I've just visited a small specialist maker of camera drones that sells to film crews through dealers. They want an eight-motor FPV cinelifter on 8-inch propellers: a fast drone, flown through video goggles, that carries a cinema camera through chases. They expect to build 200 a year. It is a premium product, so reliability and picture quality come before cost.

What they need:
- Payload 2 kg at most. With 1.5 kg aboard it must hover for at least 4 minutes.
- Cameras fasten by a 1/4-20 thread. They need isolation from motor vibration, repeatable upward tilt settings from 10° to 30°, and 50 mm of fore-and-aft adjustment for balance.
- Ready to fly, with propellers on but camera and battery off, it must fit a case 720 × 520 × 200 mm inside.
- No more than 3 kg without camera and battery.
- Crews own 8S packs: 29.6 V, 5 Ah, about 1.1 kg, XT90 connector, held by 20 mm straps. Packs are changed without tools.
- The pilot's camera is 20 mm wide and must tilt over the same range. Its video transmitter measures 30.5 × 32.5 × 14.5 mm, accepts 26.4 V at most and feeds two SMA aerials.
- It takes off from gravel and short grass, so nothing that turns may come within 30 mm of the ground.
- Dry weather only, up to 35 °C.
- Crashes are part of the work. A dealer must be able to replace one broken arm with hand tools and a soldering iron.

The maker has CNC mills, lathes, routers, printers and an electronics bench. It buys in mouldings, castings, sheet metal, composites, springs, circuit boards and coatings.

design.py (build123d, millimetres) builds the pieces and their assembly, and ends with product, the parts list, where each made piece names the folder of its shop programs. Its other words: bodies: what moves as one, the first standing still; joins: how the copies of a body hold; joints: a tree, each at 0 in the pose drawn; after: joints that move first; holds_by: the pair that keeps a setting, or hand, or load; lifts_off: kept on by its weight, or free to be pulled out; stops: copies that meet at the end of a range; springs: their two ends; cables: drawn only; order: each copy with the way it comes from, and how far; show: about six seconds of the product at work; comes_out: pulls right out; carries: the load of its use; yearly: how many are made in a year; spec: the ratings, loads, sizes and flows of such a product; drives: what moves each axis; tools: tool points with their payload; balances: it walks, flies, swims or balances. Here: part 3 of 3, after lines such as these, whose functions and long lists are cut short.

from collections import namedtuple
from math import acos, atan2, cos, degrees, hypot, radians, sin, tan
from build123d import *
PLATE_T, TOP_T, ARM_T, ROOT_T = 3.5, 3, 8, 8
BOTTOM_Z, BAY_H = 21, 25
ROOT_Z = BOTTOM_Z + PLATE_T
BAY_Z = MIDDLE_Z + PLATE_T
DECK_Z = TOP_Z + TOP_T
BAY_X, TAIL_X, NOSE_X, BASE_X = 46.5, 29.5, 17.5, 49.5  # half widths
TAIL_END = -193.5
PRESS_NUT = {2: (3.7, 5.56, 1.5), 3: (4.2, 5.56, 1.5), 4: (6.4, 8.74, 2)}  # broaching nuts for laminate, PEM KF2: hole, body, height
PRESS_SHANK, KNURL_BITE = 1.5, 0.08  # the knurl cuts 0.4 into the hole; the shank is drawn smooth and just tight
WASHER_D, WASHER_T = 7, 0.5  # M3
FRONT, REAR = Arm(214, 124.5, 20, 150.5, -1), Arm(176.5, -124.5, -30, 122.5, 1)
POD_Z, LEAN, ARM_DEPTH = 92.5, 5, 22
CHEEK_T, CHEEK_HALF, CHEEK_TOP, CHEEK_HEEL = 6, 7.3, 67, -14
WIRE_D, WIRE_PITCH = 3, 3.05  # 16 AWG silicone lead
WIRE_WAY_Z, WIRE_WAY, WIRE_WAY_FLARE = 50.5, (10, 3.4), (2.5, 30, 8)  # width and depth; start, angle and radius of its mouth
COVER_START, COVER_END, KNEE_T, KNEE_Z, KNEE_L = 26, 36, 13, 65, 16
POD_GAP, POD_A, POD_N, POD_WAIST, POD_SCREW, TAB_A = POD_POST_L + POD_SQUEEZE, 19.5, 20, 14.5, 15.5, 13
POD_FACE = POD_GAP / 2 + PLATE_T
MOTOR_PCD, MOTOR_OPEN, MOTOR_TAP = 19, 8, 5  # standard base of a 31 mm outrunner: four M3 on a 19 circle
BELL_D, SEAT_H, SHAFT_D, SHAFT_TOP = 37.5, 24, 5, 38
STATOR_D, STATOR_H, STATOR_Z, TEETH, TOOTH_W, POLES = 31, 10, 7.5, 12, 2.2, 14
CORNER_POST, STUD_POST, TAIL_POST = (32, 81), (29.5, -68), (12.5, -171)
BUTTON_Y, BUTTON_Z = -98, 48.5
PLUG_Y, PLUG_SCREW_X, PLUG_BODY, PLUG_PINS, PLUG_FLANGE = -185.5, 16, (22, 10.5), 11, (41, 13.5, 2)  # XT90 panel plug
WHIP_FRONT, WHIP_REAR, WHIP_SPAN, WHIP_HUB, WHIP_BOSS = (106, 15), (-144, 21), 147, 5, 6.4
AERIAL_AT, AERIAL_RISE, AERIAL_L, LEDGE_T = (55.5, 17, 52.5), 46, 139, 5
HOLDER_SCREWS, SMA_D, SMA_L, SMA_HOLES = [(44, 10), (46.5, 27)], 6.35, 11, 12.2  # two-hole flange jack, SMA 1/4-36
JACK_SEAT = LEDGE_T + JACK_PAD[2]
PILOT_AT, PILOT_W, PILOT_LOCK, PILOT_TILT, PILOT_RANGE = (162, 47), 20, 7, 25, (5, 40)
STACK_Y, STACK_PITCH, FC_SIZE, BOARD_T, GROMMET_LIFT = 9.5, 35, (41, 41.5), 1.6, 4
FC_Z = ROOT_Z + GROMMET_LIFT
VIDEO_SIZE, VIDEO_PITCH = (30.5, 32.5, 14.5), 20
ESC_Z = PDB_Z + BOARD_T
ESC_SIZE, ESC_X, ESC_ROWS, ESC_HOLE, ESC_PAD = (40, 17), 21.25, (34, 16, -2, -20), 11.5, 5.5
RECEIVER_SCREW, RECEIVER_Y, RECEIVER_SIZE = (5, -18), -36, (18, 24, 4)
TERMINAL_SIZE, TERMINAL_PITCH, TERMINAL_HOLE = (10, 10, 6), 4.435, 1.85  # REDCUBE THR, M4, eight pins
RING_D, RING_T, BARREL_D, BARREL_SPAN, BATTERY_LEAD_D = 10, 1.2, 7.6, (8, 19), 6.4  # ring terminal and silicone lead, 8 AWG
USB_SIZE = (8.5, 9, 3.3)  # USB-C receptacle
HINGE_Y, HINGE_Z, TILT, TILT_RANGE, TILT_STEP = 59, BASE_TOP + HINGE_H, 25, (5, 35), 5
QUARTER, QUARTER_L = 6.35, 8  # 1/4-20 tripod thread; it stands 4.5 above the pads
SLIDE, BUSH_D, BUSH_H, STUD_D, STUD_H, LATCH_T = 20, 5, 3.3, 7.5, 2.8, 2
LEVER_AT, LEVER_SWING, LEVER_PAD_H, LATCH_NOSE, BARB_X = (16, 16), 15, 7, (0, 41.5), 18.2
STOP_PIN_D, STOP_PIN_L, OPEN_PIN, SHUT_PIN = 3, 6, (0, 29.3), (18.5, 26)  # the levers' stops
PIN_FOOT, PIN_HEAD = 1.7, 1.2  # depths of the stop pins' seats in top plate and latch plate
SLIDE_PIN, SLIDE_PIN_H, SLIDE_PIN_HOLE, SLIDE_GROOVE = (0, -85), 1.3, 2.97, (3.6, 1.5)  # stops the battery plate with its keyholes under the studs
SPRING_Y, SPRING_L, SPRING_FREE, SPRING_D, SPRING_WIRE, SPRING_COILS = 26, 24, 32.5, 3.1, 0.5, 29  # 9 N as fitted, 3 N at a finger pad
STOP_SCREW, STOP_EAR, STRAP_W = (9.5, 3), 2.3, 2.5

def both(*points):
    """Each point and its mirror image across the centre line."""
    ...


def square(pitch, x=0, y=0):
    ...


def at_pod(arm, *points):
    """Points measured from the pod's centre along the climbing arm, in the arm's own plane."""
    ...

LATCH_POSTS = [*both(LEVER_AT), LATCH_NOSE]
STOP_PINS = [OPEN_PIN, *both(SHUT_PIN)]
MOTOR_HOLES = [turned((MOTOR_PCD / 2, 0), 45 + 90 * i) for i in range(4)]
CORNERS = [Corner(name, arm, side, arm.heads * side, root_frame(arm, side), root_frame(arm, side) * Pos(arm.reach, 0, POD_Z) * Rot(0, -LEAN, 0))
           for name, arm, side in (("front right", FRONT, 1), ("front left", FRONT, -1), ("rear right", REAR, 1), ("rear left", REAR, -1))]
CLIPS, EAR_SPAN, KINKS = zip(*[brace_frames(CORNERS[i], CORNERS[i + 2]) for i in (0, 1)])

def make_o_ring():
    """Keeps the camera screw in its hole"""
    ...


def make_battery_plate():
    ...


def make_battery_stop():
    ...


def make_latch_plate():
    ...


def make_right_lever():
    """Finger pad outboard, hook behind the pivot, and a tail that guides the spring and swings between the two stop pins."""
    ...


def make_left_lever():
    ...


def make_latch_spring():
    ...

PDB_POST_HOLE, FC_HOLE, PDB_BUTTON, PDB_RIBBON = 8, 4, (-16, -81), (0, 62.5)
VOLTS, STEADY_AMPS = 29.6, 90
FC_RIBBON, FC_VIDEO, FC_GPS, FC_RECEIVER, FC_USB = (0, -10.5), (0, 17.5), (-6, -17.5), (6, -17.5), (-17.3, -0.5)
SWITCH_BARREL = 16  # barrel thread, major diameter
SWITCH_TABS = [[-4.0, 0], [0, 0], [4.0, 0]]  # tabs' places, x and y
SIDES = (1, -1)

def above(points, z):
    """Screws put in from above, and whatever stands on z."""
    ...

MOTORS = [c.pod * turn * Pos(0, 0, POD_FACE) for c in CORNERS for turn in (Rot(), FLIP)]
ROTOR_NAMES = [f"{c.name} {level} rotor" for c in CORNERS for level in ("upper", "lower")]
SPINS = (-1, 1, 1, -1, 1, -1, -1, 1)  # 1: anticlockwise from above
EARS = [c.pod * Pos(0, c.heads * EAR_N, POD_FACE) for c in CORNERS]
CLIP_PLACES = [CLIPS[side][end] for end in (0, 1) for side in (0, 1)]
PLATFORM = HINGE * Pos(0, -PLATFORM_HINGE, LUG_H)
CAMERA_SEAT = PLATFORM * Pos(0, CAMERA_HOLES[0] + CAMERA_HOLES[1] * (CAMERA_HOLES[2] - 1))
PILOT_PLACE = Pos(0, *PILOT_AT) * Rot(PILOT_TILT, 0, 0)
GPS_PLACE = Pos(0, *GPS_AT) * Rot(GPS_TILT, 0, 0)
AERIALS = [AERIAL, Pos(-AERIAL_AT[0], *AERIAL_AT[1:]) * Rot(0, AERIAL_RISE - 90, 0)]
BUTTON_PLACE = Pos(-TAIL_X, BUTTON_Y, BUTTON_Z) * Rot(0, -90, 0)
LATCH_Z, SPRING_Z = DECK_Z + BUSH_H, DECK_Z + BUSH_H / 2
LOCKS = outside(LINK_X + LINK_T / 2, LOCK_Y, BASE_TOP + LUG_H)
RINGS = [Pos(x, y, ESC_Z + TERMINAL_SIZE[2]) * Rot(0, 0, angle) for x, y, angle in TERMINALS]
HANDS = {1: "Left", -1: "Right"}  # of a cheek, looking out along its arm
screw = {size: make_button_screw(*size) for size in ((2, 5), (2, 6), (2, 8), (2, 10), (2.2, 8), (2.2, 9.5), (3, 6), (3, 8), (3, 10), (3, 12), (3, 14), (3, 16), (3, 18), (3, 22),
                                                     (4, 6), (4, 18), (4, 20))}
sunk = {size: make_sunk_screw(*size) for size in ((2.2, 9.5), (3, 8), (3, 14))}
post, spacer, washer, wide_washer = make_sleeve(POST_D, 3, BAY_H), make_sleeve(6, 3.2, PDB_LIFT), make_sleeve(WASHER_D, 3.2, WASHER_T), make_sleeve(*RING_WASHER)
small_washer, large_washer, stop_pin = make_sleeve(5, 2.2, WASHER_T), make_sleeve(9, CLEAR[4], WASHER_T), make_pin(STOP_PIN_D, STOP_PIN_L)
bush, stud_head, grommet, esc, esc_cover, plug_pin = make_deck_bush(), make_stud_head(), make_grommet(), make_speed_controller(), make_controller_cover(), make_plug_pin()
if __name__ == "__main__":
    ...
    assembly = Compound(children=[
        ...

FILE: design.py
        CAMERA_SEAT * Pos(0, 0, TOP_T / 2) * make_o_ring(),  # Camera screw ring-1
        # Battery deck
        Pos(0, 0, DECK_Z) * make_battery_plate(),  # Battery plate-1
        Pos(0, STOP_SCREW[1], DECK_Z + TOP_T) * make_battery_stop(),  # Battery stop-1
        *[place * screw[2, 5] for place in above(both(STOP_SCREW), DECK_Z + TOP_T + STOP_EAR)],  # Battery stop screw
        *[place * bush for place in above([*both(STUD_POST), *LATCH_POSTS], DECK_Z)],  # Deck bush
        *[place * stud_head for place in [*above(both(STUD_POST), LATCH_Z), *above(both(LEVER_AT), LATCH_Z + LATCH_T)]],  # Stud head
        *[place * sunk[3, 14] for place in [*above(both(STUD_POST), LATCH_Z + STUD_H), *above(both(LEVER_AT), LATCH_Z + LATCH_T + STUD_H)]],  # Stud screw
        Pos(0, 0, LATCH_Z) * make_latch_plate(),  # Latch plate-1
        Pos(*LATCH_NOSE, LATCH_Z + LATCH_T) * screw[3, 10],  # Latch screw-1
        *[place * washer for place in above(LATCH_POSTS, DECK_Z - WASHER_T)],  # Bush washer
        Pos(0, 0, DECK_Z) * make_right_lever(),  # Right lever-1
        Pos(0, 0, DECK_Z) * make_left_lever(),  # Left lever-1
        Pos(-SPRING_L / 2, SPRING_Y, SPRING_Z) * Rot(0, 90, 0) * make_latch_spring(),  # Latch spring-1
        *[place * stop_pin for place in above(STOP_PINS, DECK_Z - PIN_FOOT)],  # Stop pin
        Pos(*SLIDE_PIN, DECK_Z + SLIDE_PIN_H - STOP_PIN_L) * stop_pin,  # Slide pin-1
    ])


# ---------------------------------------------------------------- The product
CARBON, BLACK, GREEN, ANODISED = "#3c3c3e plastic", "#2a2a2c plastic", "#2fd024 plastic", "#38383b anodised aluminium"
LAMINATE, ALLOY = "phenolic laminate", "aluminium 6061-T6"
MOTOR = "brushless outrunner motor 3110, 900 KV, shaft 5, 8S, 45 A"

PUSH_BUTTON = "panel push button 16 mm, latching, flush, 3 A"
PLUG, VIDEO_AERIAL = "XT90 panel plug, male, 90 A", "5.8 GHz left-hand circular aerial, SMA, 140 mm"


def made(material, finish, *names):
    return {name: {"folder": name.lower().replace(" ", "_"), "material": material, "finish": finish} for name in names}


def stock(size, *names, finish="stainless steel"):
    return {name: {"bought": size, "finish": finish} for name in names}


def unit(name, material, finish, grams, *threads):
    return {"bought": name, "material": material, "finish": finish, "grams": grams, **({"threads": list(threads)} if threads else {})}


def thread(d, pitch, start, end, male=False):
    return {"male": male, "d": d, "pitch": pitch, "from": list(start), "to": list(end)}


def copies(name, first, last=None):
    """Copies 1 to first, or first to last."""
    return [f"{name}-{i}" for i in (range(first, last + 1) if last else range(1, first + 1))]


def share(name, index, count):
    """The copies that belong to one of several like groups."""
    return copies(name, index * count + 1, (index + 1) * count)


def point(place, *at):
    return [round(v, 3) for v in (place * Pos(*at)).position]


def way(place, *along):
    return [round(v, 5) for v in ((place * Pos(*along)).position - place.position).normalized()]


pieces = {
    **made(LAMINATE, CARBON, "Bottom plate", "Middle plate", "Top plate", "Upper motor plate", "Lower motor plate", "Brace", "Damped base", "Platform", "Battery plate", "Latch plate"),
    **made(ALLOY, ANODISED, "Front arm", "Rear arm", "Right plain cheek", "Left plain cheek", "Right tapped cheek", "Left tapped cheek"),
    **made(ALLOY, ANODISED, "Brace clip", "Right cage plate", "Left cage plate", "Hinge lug", "Tilt lug", "Lock lug", "Right tilt link", "Left tilt link", "Right lever", "Left lever",
           "Pod post", "Controller cover"),
    **made(ALLOY, "aluminium", "Damper cap", "Stud head", "Deck bush"),
    **made("PA12", BLACK, "Right shell", "Left shell", "Right nose shell", "Left nose shell", "Satellite pod", "Hatch cap", "Battery stop"),
    **made("PA12", GREEN, "Right filler", "Left filler", "Right corner", "Left corner", "Right tail filler", "Left tail filler", "Right tail cheek", "Left tail cheek",
           "Right aerial holder", "Left aerial holder", "Aerial saddle", "Receiver tray"),
    **made("TPU", GREEN, "Pod guard"), **made("TPU", BLACK, "Foot"),
    **made("PA6-GF30", "#333335 plastic", "Propeller CCW", "Propeller CW"),
    **made("PVC", "#48484a plastic", "Front wire cover", "Rear wire cover"), **made("PA12", "#48484a plastic", "Knee wire cover"),
    **made("silicone", "black rubber", "Damper", "Rebound ring"), **made("rubber EPDM", "#505052 plastic", "Platform pad"),
    **made("FR4", "#14321c plastic", "Distribution board", "Flight controller"), **made("stainless steel 304", "stainless steel", "Latch spring"),
    # Screws in metal threads are set with medium threadlocker, which is not among the joins
    **stock("ISO7380 M3x6", "Lug screw"), **stock("ISO7380 M3x8", "Motor screw", "Brace screw"), **stock("ISO7380 M3x12", "Hinge screw", "Foot screw"),
    **stock("ISO7380 M3x10", "Post screw", "Pod screw", "Cage bar screw", "Link screw", "Tilt lock screw", "Latch screw"),
    **stock("ISO7380 M3x14", "Corner screw", "Board screw"), **stock("ISO7380 M3x16", "Stack screw"), **stock("ISO7380 M3x18", "Tail screw"), **stock("ISO7380 M3x22", "Damper screw"),
    **stock("ISO7380 M4x6", "Terminal screw"), **stock("ISO7380 M4x18", "Root screw"), **stock("ISO7380 M4x20", "Arm bolt"),
    **stock("ISO10642 M3x8", "Deck screw", "Plug screw", "Platform screw"), **stock("ISO10642 M3x14", "Stud screw"),
    **stock("ISO7045 M2x5", "Battery stop screw"), **stock("ISO7045 M2x6", "Nose screw"),
    **stock("ISO7045 M2x8", "Cage screw", "Pilot camera screw", "Video unit screw"), **stock("ISO7045 M2x10", "Controller screw"),
    **stock("TAPPING 2.2x8", "Tray screw", "Hatch screw", "Jack screw"), **stock("TAPPING 2.2x9.5", "Trim screw", "Satellite pod screw"),
    **stock("ISO10511 M3", "Stack nut", "Damper nut"),
    **stock("ISO7089 M3", "Washer", "Bush washer"), **stock("DIN137 M2", "Pilot spring washer"),
    **stock("DIN137 M3", "Hinge spring washer", "Lock spring washer"), **stock("DIN137 M4", "Terminal spring washer"),
    **stock("ISO2338 3x6", "Stop pin", "Slide pin"), **stock("ORING 4x1.5", "Camera screw ring", finish="black rubber"),
    **{name: unit(f"knurled broaching nut M{d} for laminate, PEM KF2-M{d}", "steel", "zinc steel", grams, thread(d, pitch, (0, 0, -PRESS_SHANK), (0, 0, PRESS_NUT[d][2])))
       for name, d, pitch, grams in (("Board press nut", 2, 0.4, 0.35), ("Middle press nut", 3, 0.5, 0.3), ("Top press nut", 3, 0.5, 0.3), ("Root press nut", 4, 0.7, 1))},
    "Holder screw": unit("countersunk thread-forming screw 2.2 x 9.5", "stainless steel 304", "stainless steel", 0.25, thread(2.2, -0.8, (0, 0, -1.1), (0, 0, -9.5), True)),
    "Body post": unit("aluminium round spacer M3 x 25, threaded, outside 6", "aluminium", ANODISED, 1.5, thread(3, 0.5, (0, 0, 0), (0, 0, BAY_H))),
    "Board spacer": unit("round spacer M3 x 6, bore 3.2, outside 6, nylon", "PA6", "white plastic", 0.14),
    "Damper washer": unit("fender washer M3, 12 x 1, zinc steel", "steel", "zinc steel", 0.8),
    "Supply pin": unit("solder pin 2 x 5, tinned", "brass", "nickel", 0.13), "Signal pin": unit("solder pin 0.8 x 5, tinned", "brass", "nickel", 0.02),
    "Thermal pad": unit("thermal pad 16 x 13 x 1, silicone, 6 W/mK", "silicone", "grey plastic", 0.6),
    "Board terminal": unit("solder terminal M4, eight pins, REDCUBE THR 74650094", "brass", "nickel", 4.6, thread(4, 0.7, (0, 0, 0), (0, 0, TERMINAL_SIZE[2]))),
    "Ring terminal": unit("insulated crimp ring terminal M4, 8 AWG", "copper", "nickel", 3.5),
    "Propeller nut": unit("flanged nylon-insert nut M5, low, aluminium", "aluminium 7075", "#77777a paint", 0.8, thread(5, 0.8, (0, 0, 0), (0, 0, 4.4))),  # right-hand on all shafts; the insert locks it
    "Camera screw": unit("captive tripod screw 1/4-20, coin slot", "stainless steel 304", "stainless steel", 5, thread(QUARTER, 1.27, (0, 0, TOP_T), (0, 0, QUARTER_L), True)),  # it goes into the cinema camera
    "Grommet": unit("anti-vibration grommet M3 for a 4 mm hole", "silicone", "#e0b020 plastic", 0.1),
    "Motor base": unit(MOTOR, "aluminium 7075", BLACK, 8, *[thread(3, 0.5, (x, y, 0), (x, y, MOTOR_TAP)) for x, y in MOTOR_HOLES]),
    "Motor bearing": unit(MOTOR, "bearing steel", "steel", 2),
    "Motor stator": unit(MOTOR, "silicon steel", "#2f6a1e paint", 22),
    "Motor winding": unit(MOTOR, "copper", "copper", 17),
    "Motor magnet ring": unit(MOTOR, "steel and neodymium", "steel", 18),
    "Motor bell": unit(MOTOR, "aluminium and steel", "#404044 paint", 15, thread(5, 0.8, (0, 0, SEAT_H + 3), (0, 0, SHAFT_TOP), True)),
    "Motor shaft screw": unit(MOTOR, "steel", "steel", 0.6),
    "Speed controller": unit("brushless speed controller, single, 2-8S, 80 A, 100 A burst, 40 x 17", "FR4", "#1c1c20 plastic", 8.1),
    "Video unit": unit("digital video transmitter 5.8 GHz, 7.4-26.4 V, 10 W", "aluminium", "#55555a paint", 28, *[thread(2, 0.4, (x, y, 0), (x, y, 4)) for x, y in square(VIDEO_PITCH)]),
    "Pilot camera": unit("FPV camera module, 20 wide, 155 degrees", "aluminium", "#606065 paint", 8.4,
                         *[thread(2, 0.4, (side * PILOT_W / 2, 0, z), (side * (PILOT_W / 2 - 3.5), 0, z)) for side in SIDES for z in (0, -PILOT_LOCK)]),
    "Satellite receiver": unit("GNSS receiver with compass, 18 x 18, 5 V", "FR4", "#c9b48a plastic", 6),
    "Control receiver": unit("two-aerial control receiver 868/915 MHz, 5 V", "FR4", BLACK, 2.5),
    "Control aerial": unit("T dipole aerial 868/915 MHz", "TPE", BLACK, 3.5),
    "Video aerial": unit(VIDEO_AERIAL, "ABS", BLACK, 7),
    "Video aerial nut": unit(VIDEO_AERIAL, "brass", "gold", 2, thread(SMA_D, 0.706, (0, 0, 1), (0, 0, SMA_L - JACK_SEAT))),
    "Aerial jack": unit("SMA two-hole flange jack with pigtail", "brass", "gold", 3, thread(SMA_D, 0.706, (0, 0, LEDGE_T), (0, 0, SMA_L), True)),
    "USB socket": unit("USB-C socket with lead, 5 V", "stainless steel 304", "stainless steel", 1),
    "Battery plug": unit(PLUG, "PA6", "#1c1c1e plastic", 5), "Battery plug pin": unit(PLUG, "brass", "gold", 2.6),
    "Power button body": unit(PUSH_BUTTON, "stainless steel 304", "stainless steel", 13.7, thread(SWITCH_BARREL, 1, (0, 0, 0), (0, 0, -15), True)),
    "Power button": unit(PUSH_BUTTON, "stainless steel 304", "stainless steel", 2.3),
    "Power button nut": unit(PUSH_BUTTON, "nickel brass", "nickel", 2.4, thread(SWITCH_BARREL, 1, (0, 0, -2), (0, 0, -5))),
}

# ---- Cables
# Battery rail: 8S pack, 29.6 V (33.6 V full), 48 A in hover: XT90 plug -> two 8 AWG leads -> ring terminals on the distribution board, which has a 36 V surge clamp.
#   The leads are soldered to the plug on the bench and screwed to the board with the top plate lifted and turned aside; they cross in a bow that gives the slack.
#   Six shunts in the return, read at their pads, measure the sum; by it the flight controller holds 90 A steady and 180 A for seconds, and it warns of a low pack.
#   The motors' rail has no fuse, as one that blew would drop the craft.
#   The power button works that board's transistor switch in the return, which first charges the capacitors through 5.5 ohms; off, it cuts all eight controllers and both regulators.
# Each of the eight motors (45 A peak, for steering) has one 80 A controller, soldered on four pins of that board, and three 16 AWG phase wires, soldered to its pads.
#   Back EMF gives the rotor's angle and the controller brakes: no encoder, no brake.
# A ribbon takes battery voltage (2 A fuse), eight throttle lines, telemetry and the current signal to the flight controller, which carries gyro, barometer and two 60 V regulators.
#   It is plugged in there first, passes under the distribution board and turns back into the socket on that board's front edge.
# 12 V, 2 A from the flight controller: video unit, which feeds the pilot camera and both video aerials by coaxial leads.
# 5 V, 2.5 A from the flight controller: control receiver with its two T aerials, and satellite receiver. The USB socket is for set-up.
#   The flight controller's keyed plugs all differ: 15 pins for the ribbon, 7 satellite receiver, 6 video unit, 5 USB, 4 control receiver.
HERE, UP, DOWN, AHEAD, AFT = Location(), (0, 0, 1), (0, 0, -1), (0, 1, 0), (0, -1, 0)
WIRE_LAYERS, WIRE_LANES = [52.3 - i * WIRE_PITCH for i in range(3)], (39.4, 42.7)  # in the bay: heights, and the lanes to the nearer and the farther controller
WIRE_N, WIRE_PAD_X, WIRE_PAD_Z = (ARM_T + WIRE_D) / 2 + 0.15, 38.5, ESC_Z + BOARD_T + WIRE_D / 2 + 0.1
SOCKET_MID, SOCKET_MOUTH, SOCKET_H, UNDER_PDB = 1.5, 2.6, 2.9, 38.5
LEAD_Z = FC_Z + BOARD_T + SOCKET_MID
RECEIVER_WIRES = [(-1.5, "black rubber"), (-0.5, "#b01818 plastic"), (0.5, "white plastic"), (1.5, "#e0b020 plastic")]  # ground, 5 V and the serial pair


def at(position, along, place=HERE, body="frame"):
    return [body, point(place, *position), way(place, *along)]


def cable(d, *through, finish="black rubber"):
    return {"d": d, "finish": finish, "through": list(through)}


def phase_wire(c, upper, k):
    """From the motor along the arm's edge, through a root cheek and the shell to its controller; k counts the three wires across the edge."""
    face, level = (c.heads, 1) if upper else (-c.heads, -1)
    lane, edge, lead = face * (1 - k) * WIRE_PITCH, (ARM_DEPTH + WIRE_D) / 2 + 0.1, POD_FACE + WIRE_D / 2 + 0.1
    inward, layer, n = (-1, 0, 0), 2 - k if upper else k, face * WIRE_N
    through = [at((a, lane, level * h), inward, c.pod) for a, h in ((-14, lead), (-POD_A, lead), (-COVER_END, edge), (COVER_START - c.arm.reach, edge))]
    if upper:
        top, t = at_pod(c.arm, (COVER_START - c.arm.reach, ARM_DEPTH / 2))[0][1], KNEE_T + (1 - k) * WIRE_PITCH
        through += [at((t + 3.4, face * (5.8, 4.8, 4.3)[k], top + (-0.3, 0.7, 0.8)[k]), (-1, face * (0.45, 0.7, 1)[k], -0.7), c.root), at((t + 0.3, n + face * 0.3, top - 6.5), (-0.12, 0, -1), c.root),
                    at((t, n, KNEE_Z + KNEE_L), DOWN, c.root), at((t, n, KNEE_Z - 3), DOWN, c.root)]
    else:
        through += [at((16.5 + 1.5 * k, face * (5.6, 4.2, 3.3)[k], 63 - 3.3 * k), (-0.55, face * (0.1, 0.3, 0.4)[k], -0.85), c.root)]
    through += [at((t, n, WIRE_WAY_Z + (1 - layer) * WIRE_PITCH), inward, c.root) for t in (WIRE_WAY_FLARE[0] - 0.5, -CHEEK_HALF - 1.5)]
    z, run, x = WIRE_LAYERS[layer], -1 if c.arm is FRONT else 1, c.side * WIRE_LANES[upper]
    row, turn_in = {(FRONT, False): (0, 50), (FRONT, True): (1, 48), (REAR, True): (2, -32), (REAR, False): (3, -38)}[c.arm, upper]
    pad = ESC_ROWS[row] + run * (1 - layer) * ESC_PAD
    through += [at((-16 if upper else -22, n, z), inward, c.root), *[at((x, y, z), (0, run, 0)) for y in (turn_in, pad - run * (9 if upper else 7.5))]]
    return cable(WIRE_D, *through, at((c.side * WIRE_PAD_X, pad, WIRE_PAD_Z), (-c.side * (0.9 if upper else 0.1), run, -0.6 * (2 - layer) - 0.2)))


def from_socket(socket, along, across=0):
    """The mouth of a socket on the flight controller's edge."""
    return at((socket[0] + along[0] * SOCKET_MOUTH + across, STACK_Y + socket[1] + along[1] * SOCKET_MOUTH, LEAD_Z), along)


def battery_lead(side, ring, bow, finish):
    x, z = side * PLUG_PINS / 2, 43.7
    return cable(BATTERY_LEAD_D, at((0, 3 - BARREL_SPAN[1], BARREL_D / 2), AFT, ring), at((0, -BARREL_SPAN[1] - 1, BARREL_D / 2), AFT, ring), *[at(*spot) for spot in bow],
                 at((x, TAIL_POST[1], z), AFT), at((x, PLUG_Y + 2.3, z), AFT), finish=finish)


def button_wire(k):
    """From a tab of the button to the plug on the distribution board."""
    z, x = BUTTON_Z + SWITCH_TABS[k][0], PDB_BUTTON[0] + 2 * (1 - k)
    return cable(1.2, at((1.5, BUTTON_Y + 1.4, z), AHEAD), at((-4, -89.5, z + 0.5), (-1, 0.5, 0.5)), at((x + 4, PDB_BUTTON[1] - 2.5, 55.5 + 1.3 * k), (-1, 0.6, 0)), at((x, PDB_BUTTON[1], ESC_Z + 6), DOWN))


def aerial_lead(side, place):
    return cable(1.1, at((side * 8, WHIP_FRONT[0] - VIDEO_SIZE[1] / 2, 37.5), AFT), at((side * 10, 74, UNDER_PDB), AFT), at((side * 12, 52, UNDER_PDB), (side * 0.3, -1, 0)),
                 at((side * 28, 26, UNDER_PDB + 0.5), (side, -0.6, 0)), at((side * 41.5, AERIAL_AT[1] + 1, 39.7), (side, -0.3, 0.3)), at((0, 0, -JACK_SEAT - 5), UP, place))


cables = [
    *[phase_wire(c, upper, k) for c in CORNERS for upper in (True, False) for k in range(3)],
    battery_lead(-1, RINGS[0], [((10, -124, 54.5), (-0.8, -1, 0)), ((-9, -150, 49), (-0.15, -1, -0.4))], "#b01818 plastic"),
    battery_lead(1, RINGS[1], [((13, -106, 48.5), (0.35, -1, -0.35)), ((17, -134, 43.7), (-0.1, -1, 0))], "black rubber"),
    *[button_wire(k) for k in range(3)],
    cable(1, at((0, STACK_Y + FC_RIBBON[1], FC_Z + BOARD_T + SOCKET_H), UP), at((0, STACK_Y + FC_RIBBON[1] + 5.5, UNDER_PDB), AHEAD), at((0, PDB_RIBBON[1] + 14, UNDER_PDB), AHEAD),
          at((0, PDB_RIBBON[1] + 17.3, (UNDER_PDB + ESC_Z + SOCKET_MID) / 2), UP), *[at((0, PDB_RIBBON[1] + y, ESC_Z + SOCKET_MID), AFT) for y in (14, SOCKET_MOUTH)], finish="grey plastic"),
    cable(2, from_socket(FC_VIDEO, AHEAD), at((0.3, 36, 31.2), (0.1, 1, -0.1)), at((4.5, 60, 29.5), AHEAD), at((4.5, WHIP_FRONT[0] - VIDEO_SIZE[1] / 2, 29.5), AHEAD)),
    cable(2.5, at((0, WHIP_FRONT[0] + VIDEO_SIZE[1] / 2, 33), AHEAD), at((0, 136, 30), AHEAD), at((0, -8, -PILOT_LOCK / 2), AHEAD, PILOT_PLACE, "pilot camera")),
    *[aerial_lead(side, place) for side, place in zip(SIDES, AERIALS)],
    *[cable(0.9, from_socket(FC_RECEIVER, AFT, d), at((FC_RECEIVER[0] + d, RECEIVER_Y + 9, 30), AFT), finish=finish) for d, finish in RECEIVER_WIRES],
    cable(1.1, at((0, RECEIVER_Y - 9, 30.1), AFT), at((0, -56, 30.4), AFT), at((0, -74, 26.5), AFT), at((0, -118, 26.5), (0, -1, -0.15)),
          at((0, WHIP_REAR[0] + WHIP_BOSS / 2, WHIP_REAR[1]), AFT)),
    cable(1.1, at((-6, RECEIVER_Y + 9, 30.1), (-1, 0.3, 0)), at((-14, -23, 30.4), (-1, 0.6, 0)), at((-24, -8, 26), AHEAD), at((-24, 32, 26), AHEAD), at((-1, 65, 27.5), (0.2, 1, 0)),
          at((0, 74, 22.7), (0, 1, -1.1)), at((0, 88, 16), (0, 1, -0.1)), at((0, WHIP_FRONT[0] - WHIP_BOSS / 2, WHIP_FRONT[1]), AHEAD)),
    cable(1.2, from_socket(FC_USB, (-1, 0, 0)), at((USB_SIZE[0] - BAY_X, STACK_Y, ROOT_Z + ROOT_T / 2), (-1, 0, 0))),
    cable(1.6, from_socket(FC_GPS, AFT), at((-3, -24, 31.3), AFT), at((-3, -54, 31.3), AFT), at((-5.5, -76, 29.5), AFT), at((-4, -102, 29.5), AFT), at((-3, -114, 34.2), (0, -1, 0.8)), at((0, -132, 38.5), AFT),
          at((0, TAIL_END, BAY_Z + 3), AFT), at((0, -8, 4.5), UP, GPS_PLACE)),
]


# ---- Order of assembly
def put(names, source=None, travel=30):
    step = {"put": [names] if isinstance(names, str) else list(names)}
    return {**step, "from": list(source), "travel": travel} if source else step


def group(name, *steps):
    return {"group": name, "steps": list(steps)}


def from_sides(names, travel=20):
    """Copies that alternate right and left."""
    return [put(names[0::2], (1, 0, 0), travel), put(names[1::2], (-1, 0, 0), travel)]


def propeller(i):
    return f"Propeller {'CCW' if SPINS[i] > 0 else 'CW'}-{SPINS[:i + 1].count(SPINS[i])}"


def motor_parts(i):
    return [*[f"Motor {part}-{i + 1}" for part in ("base", "stator", "winding", "magnet ring", "bell", "shaft screw")], *share("Motor bearing", i, 2)]


def arm_name(k):
    return f"{'Front' if k < 2 else 'Rear'} arm-{k % 2 + 1}"


def cheek_name(k, tapped):
    return f"{HANDS[-CORNERS[k].heads if tapped else CORNERS[k].heads]} {'tapped' if tapped else 'plain'} cheek-{k // 2 + 1}"


def edge_covers(k):
    return share(f"{'Front' if k < 2 else 'Rear'} wire cover", k % 2, 2)


def motor_steps(i):
    out, back = way(MOTORS[i], *UP), way(MOTORS[i], *DOWN)
    steps = [put(f"{'Lower' if i % 2 else 'Upper'} motor plate-{i // 2 + 1}"), put(motor_parts(i), out), put(share("Motor screw", i, 4), back, 12)]
    return group(f"motor {i + 1}", *steps, *([put(share("Pod post", i // 2, 4), back, 10), put(share("Pod screw", i, 4), out, 30)] if i % 2 else []))


def arm_steps(k):
    c = CORNERS[k]
    rise, sink, heads = way(c.pod, *UP), way(c.pod, *DOWN), way(c.root, 0, c.heads, 0)
    return [motor_steps(2 * k), motor_steps(2 * k + 1),
            group(c.name, put(arm_name(k)), put(f"Pod guard-{k + 1}", way(c.pod, 1, 0, 0), 50),
                  put(f"@motor {2 * k + 2}", sink, 40), put(f"@motor {2 * k + 1}", rise, 15), put(share("Pod screw", 2 * k, 4), rise, 35),
                  put(edge_covers(k)[0], rise, 10), put(edge_covers(k)[1], sink, 10), put(f"Knee wire cover-{k + 1}", heads, 10),
                  put(cheek_name(k, False), heads, 10), put(cheek_name(k, True), way(c.root, 0, -c.heads, 0), 10), put(share("Arm bolt", k, 3), heads, 25)),
            put(f"@{c.name}", UP, 30)]


def brace_steps(side):
    clips, up = (side + 1, side + 3), way(CLIPS[side][0], *UP)
    return [*[step for i in clips for step in (put(f"Brace clip-{i}", way(CLIP_PLACES[i - 1], 1, 0, -1), 15), put(f"Brace screw-{i}", way(EARS[i - 1], *UP), 35))],
            put(f"Brace-{side + 1}", up, 10), put([f"Brace screw-{i + 4}" for i in clips], up, 12)]


def holder_steps(side):
    hand, back = ("Right", "Left")[side], way(AERIALS[side], *DOWN)
    return group(f"{hand} holder", put(f"{hand} aerial holder-1"), put(f"Aerial jack-{side + 1}", back, 15), put(share("Jack screw", side, 2), back, 10))


PLATFORM_UP, PLATFORM_DOWN = way(PLATFORM, *UP), way(PLATFORM, *DOWN)
order = [
    put("Bottom plate-1"),
    group("stack", put("Flight controller-1"), put(copies("Grommet", 4), DOWN, 8)),
    put("@stack", UP), put(copies("Stack screw", 4), DOWN, 20), put(copies("Stack nut", 4), UP, 10),
    put("Receiver tray-1", UP), put(copies("Tray screw", 2), DOWN, 10), put("Control receiver-1", UP),
    group("front aerial", put("Control aerial-1"), *from_sides(copies("Aerial saddle", 2), 75)),
    put("Video unit-1", UP), put("@front aerial", DOWN), put(copies("Video unit screw", 4), DOWN, 12),
    group("left filler", put("Left filler-1"), put("USB socket-1", (-1, 0, 0), 12)),
    put(["Right filler-1"], UP), put("@left filler", UP), put(["Right nose shell-1", "Left nose shell-1"], UP, 45), put(copies("Trim screw", 12), DOWN, 14),
    *[step for k in range(4) for step in arm_steps(k)],
    put(["Right corner-1", "Left corner-1", "Right tail filler-1", "Left tail filler-1"], UP),
    group("middle", put("Middle plate-1"), put([*copies("Root press nut", 12), *copies("Middle press nut", 2)], UP, 6), put(copies("Middle press nut", 3, 7), DOWN, 6),
          put(copies("Body post", 5, 10), UP, 10), put(copies("Post screw", 6), DOWN, 14)),
    put("@middle", UP, 80), put([*copies("Root screw", 12), *copies("Tail screw", 2)], DOWN, 24),
    put(copies("Body post", 4), UP, 10), put(copies("Corner screw", 4), DOWN, 25), put("Control aerial-2", DOWN, 12),
    put(copies("Foot", 4), DOWN, 20), *[put(f"Foot screw-{k + 1}", way(c.root, 0, c.heads, 0), 18) for k, c in enumerate(CORNERS)],
    *brace_steps(0), *brace_steps(1),
    group("power", put("Distribution board-1"), put(copies("Board press nut", 16), DOWN, 6), put([*copies("Board terminal", 2), *copies("Supply pin", 16), *copies("Signal pin", 16)], UP, 10),
          put(copies("Speed controller", 8), UP, 10), put(copies("Thermal pad", 8), UP, 10), put(copies("Controller cover", 8), UP, 10), put(copies("Controller screw", 16), UP, 14)),
    put(copies("Board spacer", 5), UP, 10), put("@power", UP), put(copies("Board screw", 5), UP, 20),
    group("left shell", put("Left shell-1"), put(["Power button body-1", "Power button-1"], (-1, 0, 0), 40), put("Power button nut-1", (1, 0, 0), 35)),
    put("Right shell-1", UP), put("@left shell", UP),
    group("tail", put("Satellite pod-1"), put("Satellite receiver-1", way(GPS_PLACE, *AHEAD), 22), *from_sides(["Right tail cheek-1", "Left tail cheek-1"]), *from_sides(copies("Satellite pod screw", 4), 10)),
    put("@tail", UP), put(copies("Trim screw", 13, 14), DOWN, 14),
    group("cage", put("Right cage plate-1"), put(["Pilot camera-1", "Pod post-17"], (-1, 0, 0), 10), put("Left cage plate-1", (-1, 0, 0), 10),
          *from_sides(copies("Pilot spring washer", 4), 6), *from_sides([*copies("Cage bar screw", 2), *copies("Pilot camera screw", 4)], 14)),
    put("@cage", AHEAD), put(copies("Cage screw", 2), DOWN, 12), *from_sides(copies("Nose screw", 2), 10),
    group("top", put("Top plate-1"), put(copies("Top press nut", 5), DOWN, 6), put("Slide pin-1", UP, 8), put(["Battery plug-1", *copies("Battery plug pin", 2)], UP),
          put(copies("Plug screw", 2), UP, 12)),
    put(copies("Ring terminal", 2), UP, 15), put(copies("Terminal spring washer", 2), UP, 15), put(copies("Terminal screw", 2), UP, 15),
    put("@top", UP, 40), put([*copies("Deck screw", 8), *copies("Cage screw", 3, 4)], UP, 12),
    holder_steps(0), holder_steps(1), *from_sides(["@Right holder", "@Left holder"], 10), put(copies("Holder screw", 4), UP, 10),
    group("battery plate", put("Battery plate-1"), put("Battery stop-1", UP, 10), put(copies("Battery stop screw", 2), UP, 10)),
    put([*copies("Stop pin", 3), *copies("Bush washer", 3)], UP, 10), put(copies("Deck bush", 5), UP, 10), put("@battery plate", UP, 10), put(["Right lever-1", "Left lever-1"], UP, 10),
    put("Latch spring-1", UP, 10), put("Latch plate-1", UP, 10), put(copies("Stud head", 4), UP, 10), put([*copies("Stud screw", 4), "Latch screw-1"], UP, 18),
    group("camera screw", put("Camera screw-1"), put("Camera screw ring-1", PLATFORM_UP, 10)),
    group("platform", put("Platform-1"), put(copies("Platform pad", 2), PLATFORM_UP, 10), put(copies("Tilt lug", 4), PLATFORM_DOWN, 10), put(copies("Platform screw", 8), PLATFORM_UP, 10),
          put("@camera screw", PLATFORM_DOWN, 14)),
    group("mount", put("Damped base-1"), put(["Hatch cap-1", *copies("Hinge lug", 2), *copies("Lock lug", 2)], UP, 10), put([*copies("Hatch screw", 3), *copies("Lug screw", 8)], DOWN, 10),
          put("@platform", UP), *from_sides(["Right tilt link-1", "Left tilt link-1"], 6), *from_sides([*copies("Hinge spring washer", 2), *copies("Washer", 2), *copies("Lock spring washer", 2)], 6),
          *from_sides([*copies("Hinge screw", 2), *copies("Link screw", 2), *copies("Tilt lock screw", 2)], 14)),
    put(copies("Damper", 4), UP, 10), put("@mount", UP), put(copies("Damper cap", 4), UP, 10), put(copies("Damper screw", 4), UP, 26),
    put(copies("Rebound ring", 4), DOWN, 11), put(copies("Damper washer", 4), DOWN, 7), put(copies("Damper nut", 4), DOWN, 6),
    *[put([f"Video aerial-{i + 1}", f"Video aerial nut-{i + 1}"], way(place, *UP), 10) for i, place in enumerate(AERIALS)],
    *[put(name, way(place, *UP), 18) for i, place in enumerate(MOTORS) for name in (propeller(i), f"Propeller nut-{i + 1}")],
]

# ---- Motion
TILT_TRAVEL, PILOT_TRAVEL = [angle - TILT for angle in TILT_RANGE], [angle - PILOT_TILT for angle in PILOT_RANGE]
LEVERS = (("right latch", "Right lever-1", 1), ("left latch", "Left lever-1", -1))
LATCH_OPEN = {name: LEVER_SWING for name, _, _ in LEVERS}
LOCKS_OUT = dict.fromkeys(("right tilt lock", "left tilt lock"), 20 * 360)  # twenty turns draw a lock screw out of its link
TORQUE_PER_AMP, MOTOR_AMPS, MOTOR_RPM = 0.0106, (20, 45), 26600  # steady and peak current; speed without load
PAYLOAD_KG = 2


def spin(turns):
    return {name: 360 * turns for name in ROTOR_NAMES}


product = {
    "name": "8-inch X8 FPV cinelifter",
    "yearly": 200,
    "pieces": pieces,
    "bodies": {
        "frame": ["Bottom plate-1"],  # with the damped base, which floats a little on its rubber
        **{name: [*[f"Motor {part}-{i + 1}" for part in ("bell", "magnet ring", "shaft screw")], propeller(i), f"Propeller nut-{i + 1}"] for i, name in enumerate(ROTOR_NAMES)},
        "platform": ["Platform-1", *copies("Platform pad", 2), *copies("Tilt lug", 4), *copies("Platform screw", 8), "Right tilt link-1", "Left tilt link-1", *copies("Link screw", 2),
                     *copies("Hinge screw", 2), *copies("Hinge spring washer", 2), *copies("Washer", 2), "Camera screw-1", "Camera screw ring-1"],
        **{name: [f"Tilt lock screw-{i + 1}", f"Lock spring washer-{i + 1}"] for i, name in enumerate(LOCKS_OUT)},
        "pilot camera": ["Pilot camera-1", *copies("Pilot camera screw", 4), *copies("Pilot spring washer", 4)],
        "battery plate": ["Battery plate-1", "Battery stop-1", *copies("Battery stop screw", 2)],
        **{name: [lever] for name, lever, _ in LEVERS},
        "button": ["Power button-1"],
    },
    "joins": [
        *[[nut, "Middle plate-1", "press"] for nut in (*copies("Root press nut", 12), *copies("Middle press nut", 7))],
        *[[nut, "Top plate-1", "press"] for nut in (*copies("Top press nut", 5), "Slide pin-1")],
        *[[nut, "Distribution board-1", "press"] for nut in copies("Board press nut", 16)],
        *[[cover, arm_name(k), "glue"] for k in range(4) for cover in (*edge_covers(k), f"Knee wire cover-{k + 1}")],
        *[["Camera screw ring-1", other, "press"] for other in ("Camera screw-1", "Platform-1")],
        *[[pad, "Platform-1", "glue"] for pad in copies("Platform pad", 2)],
        *[[pin, board, "solder"] for i in range(8) for pin in (*share("Supply pin", i, 2), *share("Signal pin", i, 2)) for board in ("Distribution board-1", f"Speed controller-{i + 1}")],
        *[[terminal, "Distribution board-1", "solder"] for terminal in copies("Board terminal", 2)],
        ["Control receiver-1", "Receiver tray-1", "glue"], ["Satellite receiver-1", "Satellite pod-1", "glue"], ["USB socket-1", "Left filler-1", "glue"],
        *[["Control aerial-1", saddle, "glue"] for saddle in copies("Aerial saddle", 2)],
        *[["Control aerial-2", f"{hand} tail filler-1", "snap"] for hand in ("Right", "Left")],
    ],
    "joints": [
        *[{"name": name, "type": "hinge", "on": "frame", "moves": name, "at": point(MOTORS[i], 0, 0, STATOR_Z + STATOR_H / 2), "axis": way(CORNERS[i // 2].pod, 0, 0, SPINS[i])}
          for i, name in enumerate(ROTOR_NAMES)],
        *[{"name": name, "type": "screw", "on": "frame", "moves": name, "at": point(place, 0, 0, 0), "axis": way(place, *UP), "pitch": 0.5, "range": [0, LOCKS_OUT[name]], "comes_out": True}
          for name, place in zip(LOCKS_OUT, LOCKS)],
        {"name": "camera tilt", "type": "hinge", "on": "frame", "moves": "platform", "at": [0, HINGE_Y, HINGE_Z], "axis": [1, 0, 0], "range": TILT_TRAVEL,
         "after": LOCKS_OUT, "holds_by": ["Tilt lock screw-1", "Right tilt link-1"]},
        {"name": "pilot tilt", "type": "hinge", "on": "frame", "moves": "pilot camera", "at": [0, *PILOT_AT], "axis": [1, 0, 0], "range": PILOT_TRAVEL, "holds_by": ["Pilot spring washer-3", "Right cage plate-1"]},
        *[{"name": name, "type": "hinge", "on": "frame", "moves": name, "at": [side * LEVER_AT[0], LEVER_AT[1], DECK_Z + TOP_T / 2], "axis": [0, 0, side], "range": [0, LEVER_SWING]} for name, _, side in LEVERS],
        # At its rear stop the keyholes stand under the studs, and the battery plate lifts off
        {"name": "battery release", "type": "slide", "on": "frame", "moves": "battery plate", "at": [0, STUD_POST[1], DECK_Z + TOP_T / 2], "axis": [0, -1, 0], "range": [0, SLIDE],
         "after": LATCH_OPEN, "holds_by": ["Right lever-1", "Battery plate-1"], "lifts_off": True},
        {"name": "power", "type": "slide", "on": "frame", "moves": "button", "at": point(BUTTON_PLACE, 0, 0, 2), "axis": [1, 0, 0], "range": [0, 2.5]},
    ],
    "stops": [
        *[{"joint": "camera tilt", "at": end, "between": ["Right tilt link-1", "Lock lug-1"]} for end in TILT_TRAVEL],
        *[{"joint": "pilot tilt", "at": end, "between": ["Pilot camera screw-3", "Right cage plate-1"]} for end in PILOT_TRAVEL],
        *[{"joint": name, "at": end, "between": [lever, pin]} for i, (name, lever, _) in enumerate(LEVERS) for end, pin in ((0, f"Stop pin-{i + 2}"), (LEVER_SWING, "Stop pin-1"))],
        *[{"joint": "battery release", "at": end, "between": ["Battery plate-1", other]} for end, other in ((0, "Deck bush-1"), (SLIDE, "Slide pin-1"))],
    ],
    "springs": [{"copy": "Latch spring-1", "from": ["left latch", [-SPRING_L / 2, SPRING_Y, SPRING_Z]], "to": ["right latch", [SPRING_L / 2, SPRING_Y, SPRING_Z]]}],
    "drives": [{"joint": name, "by": [f"Motor stator-{i + 1}", f"Motor magnet ring-{i + 1}"], "rated": round(TORQUE_PER_AMP * MOTOR_AMPS[0], 2), "peak": round(TORQUE_PER_AMP * MOTOR_AMPS[1], 2),
                "speed": MOTOR_RPM * 6, "brake": False} for i, name in enumerate(ROTOR_NAMES)],
    "tools": [{"on": "Platform-1", "at": point(CAMERA_SEAT, 0, 0, TOP_T), "payload_kg": PAYLOAD_KG}],
    "balances": True,
    "cables": cables,
    "order": order,
    "carries": [{"on": ["Platform-1"], "newtons": 20}, {"on": ["Battery plate-1"], "newtons": 11}],
    "spec": {"grams": 2356, "volts": VOLTS, "mates": [["Camera screw-1", "1/4-20"]]},
    "show": [
        {"move": LOCKS_OUT, "seconds": 0.4},
        {"move": {"camera tilt": TILT_TRAVEL[0], "pilot tilt": PILOT_TRAVEL[0]}, "seconds": 0.8},
        {"move": {"camera tilt": TILT_TRAVEL[1], "pilot tilt": PILOT_TRAVEL[1]}, "seconds": 0.8},
        {"move": {"camera tilt": 0, "pilot tilt": 0}, "seconds": 0.4},
        {"move": {**dict.fromkeys(LOCKS_OUT, 0), "power": 2.5}, "seconds": 0.4},
        {"move": spin(1), "seconds": 1},
        {"move": spin(7), "seconds": 3, "steady": True},
    ],
}
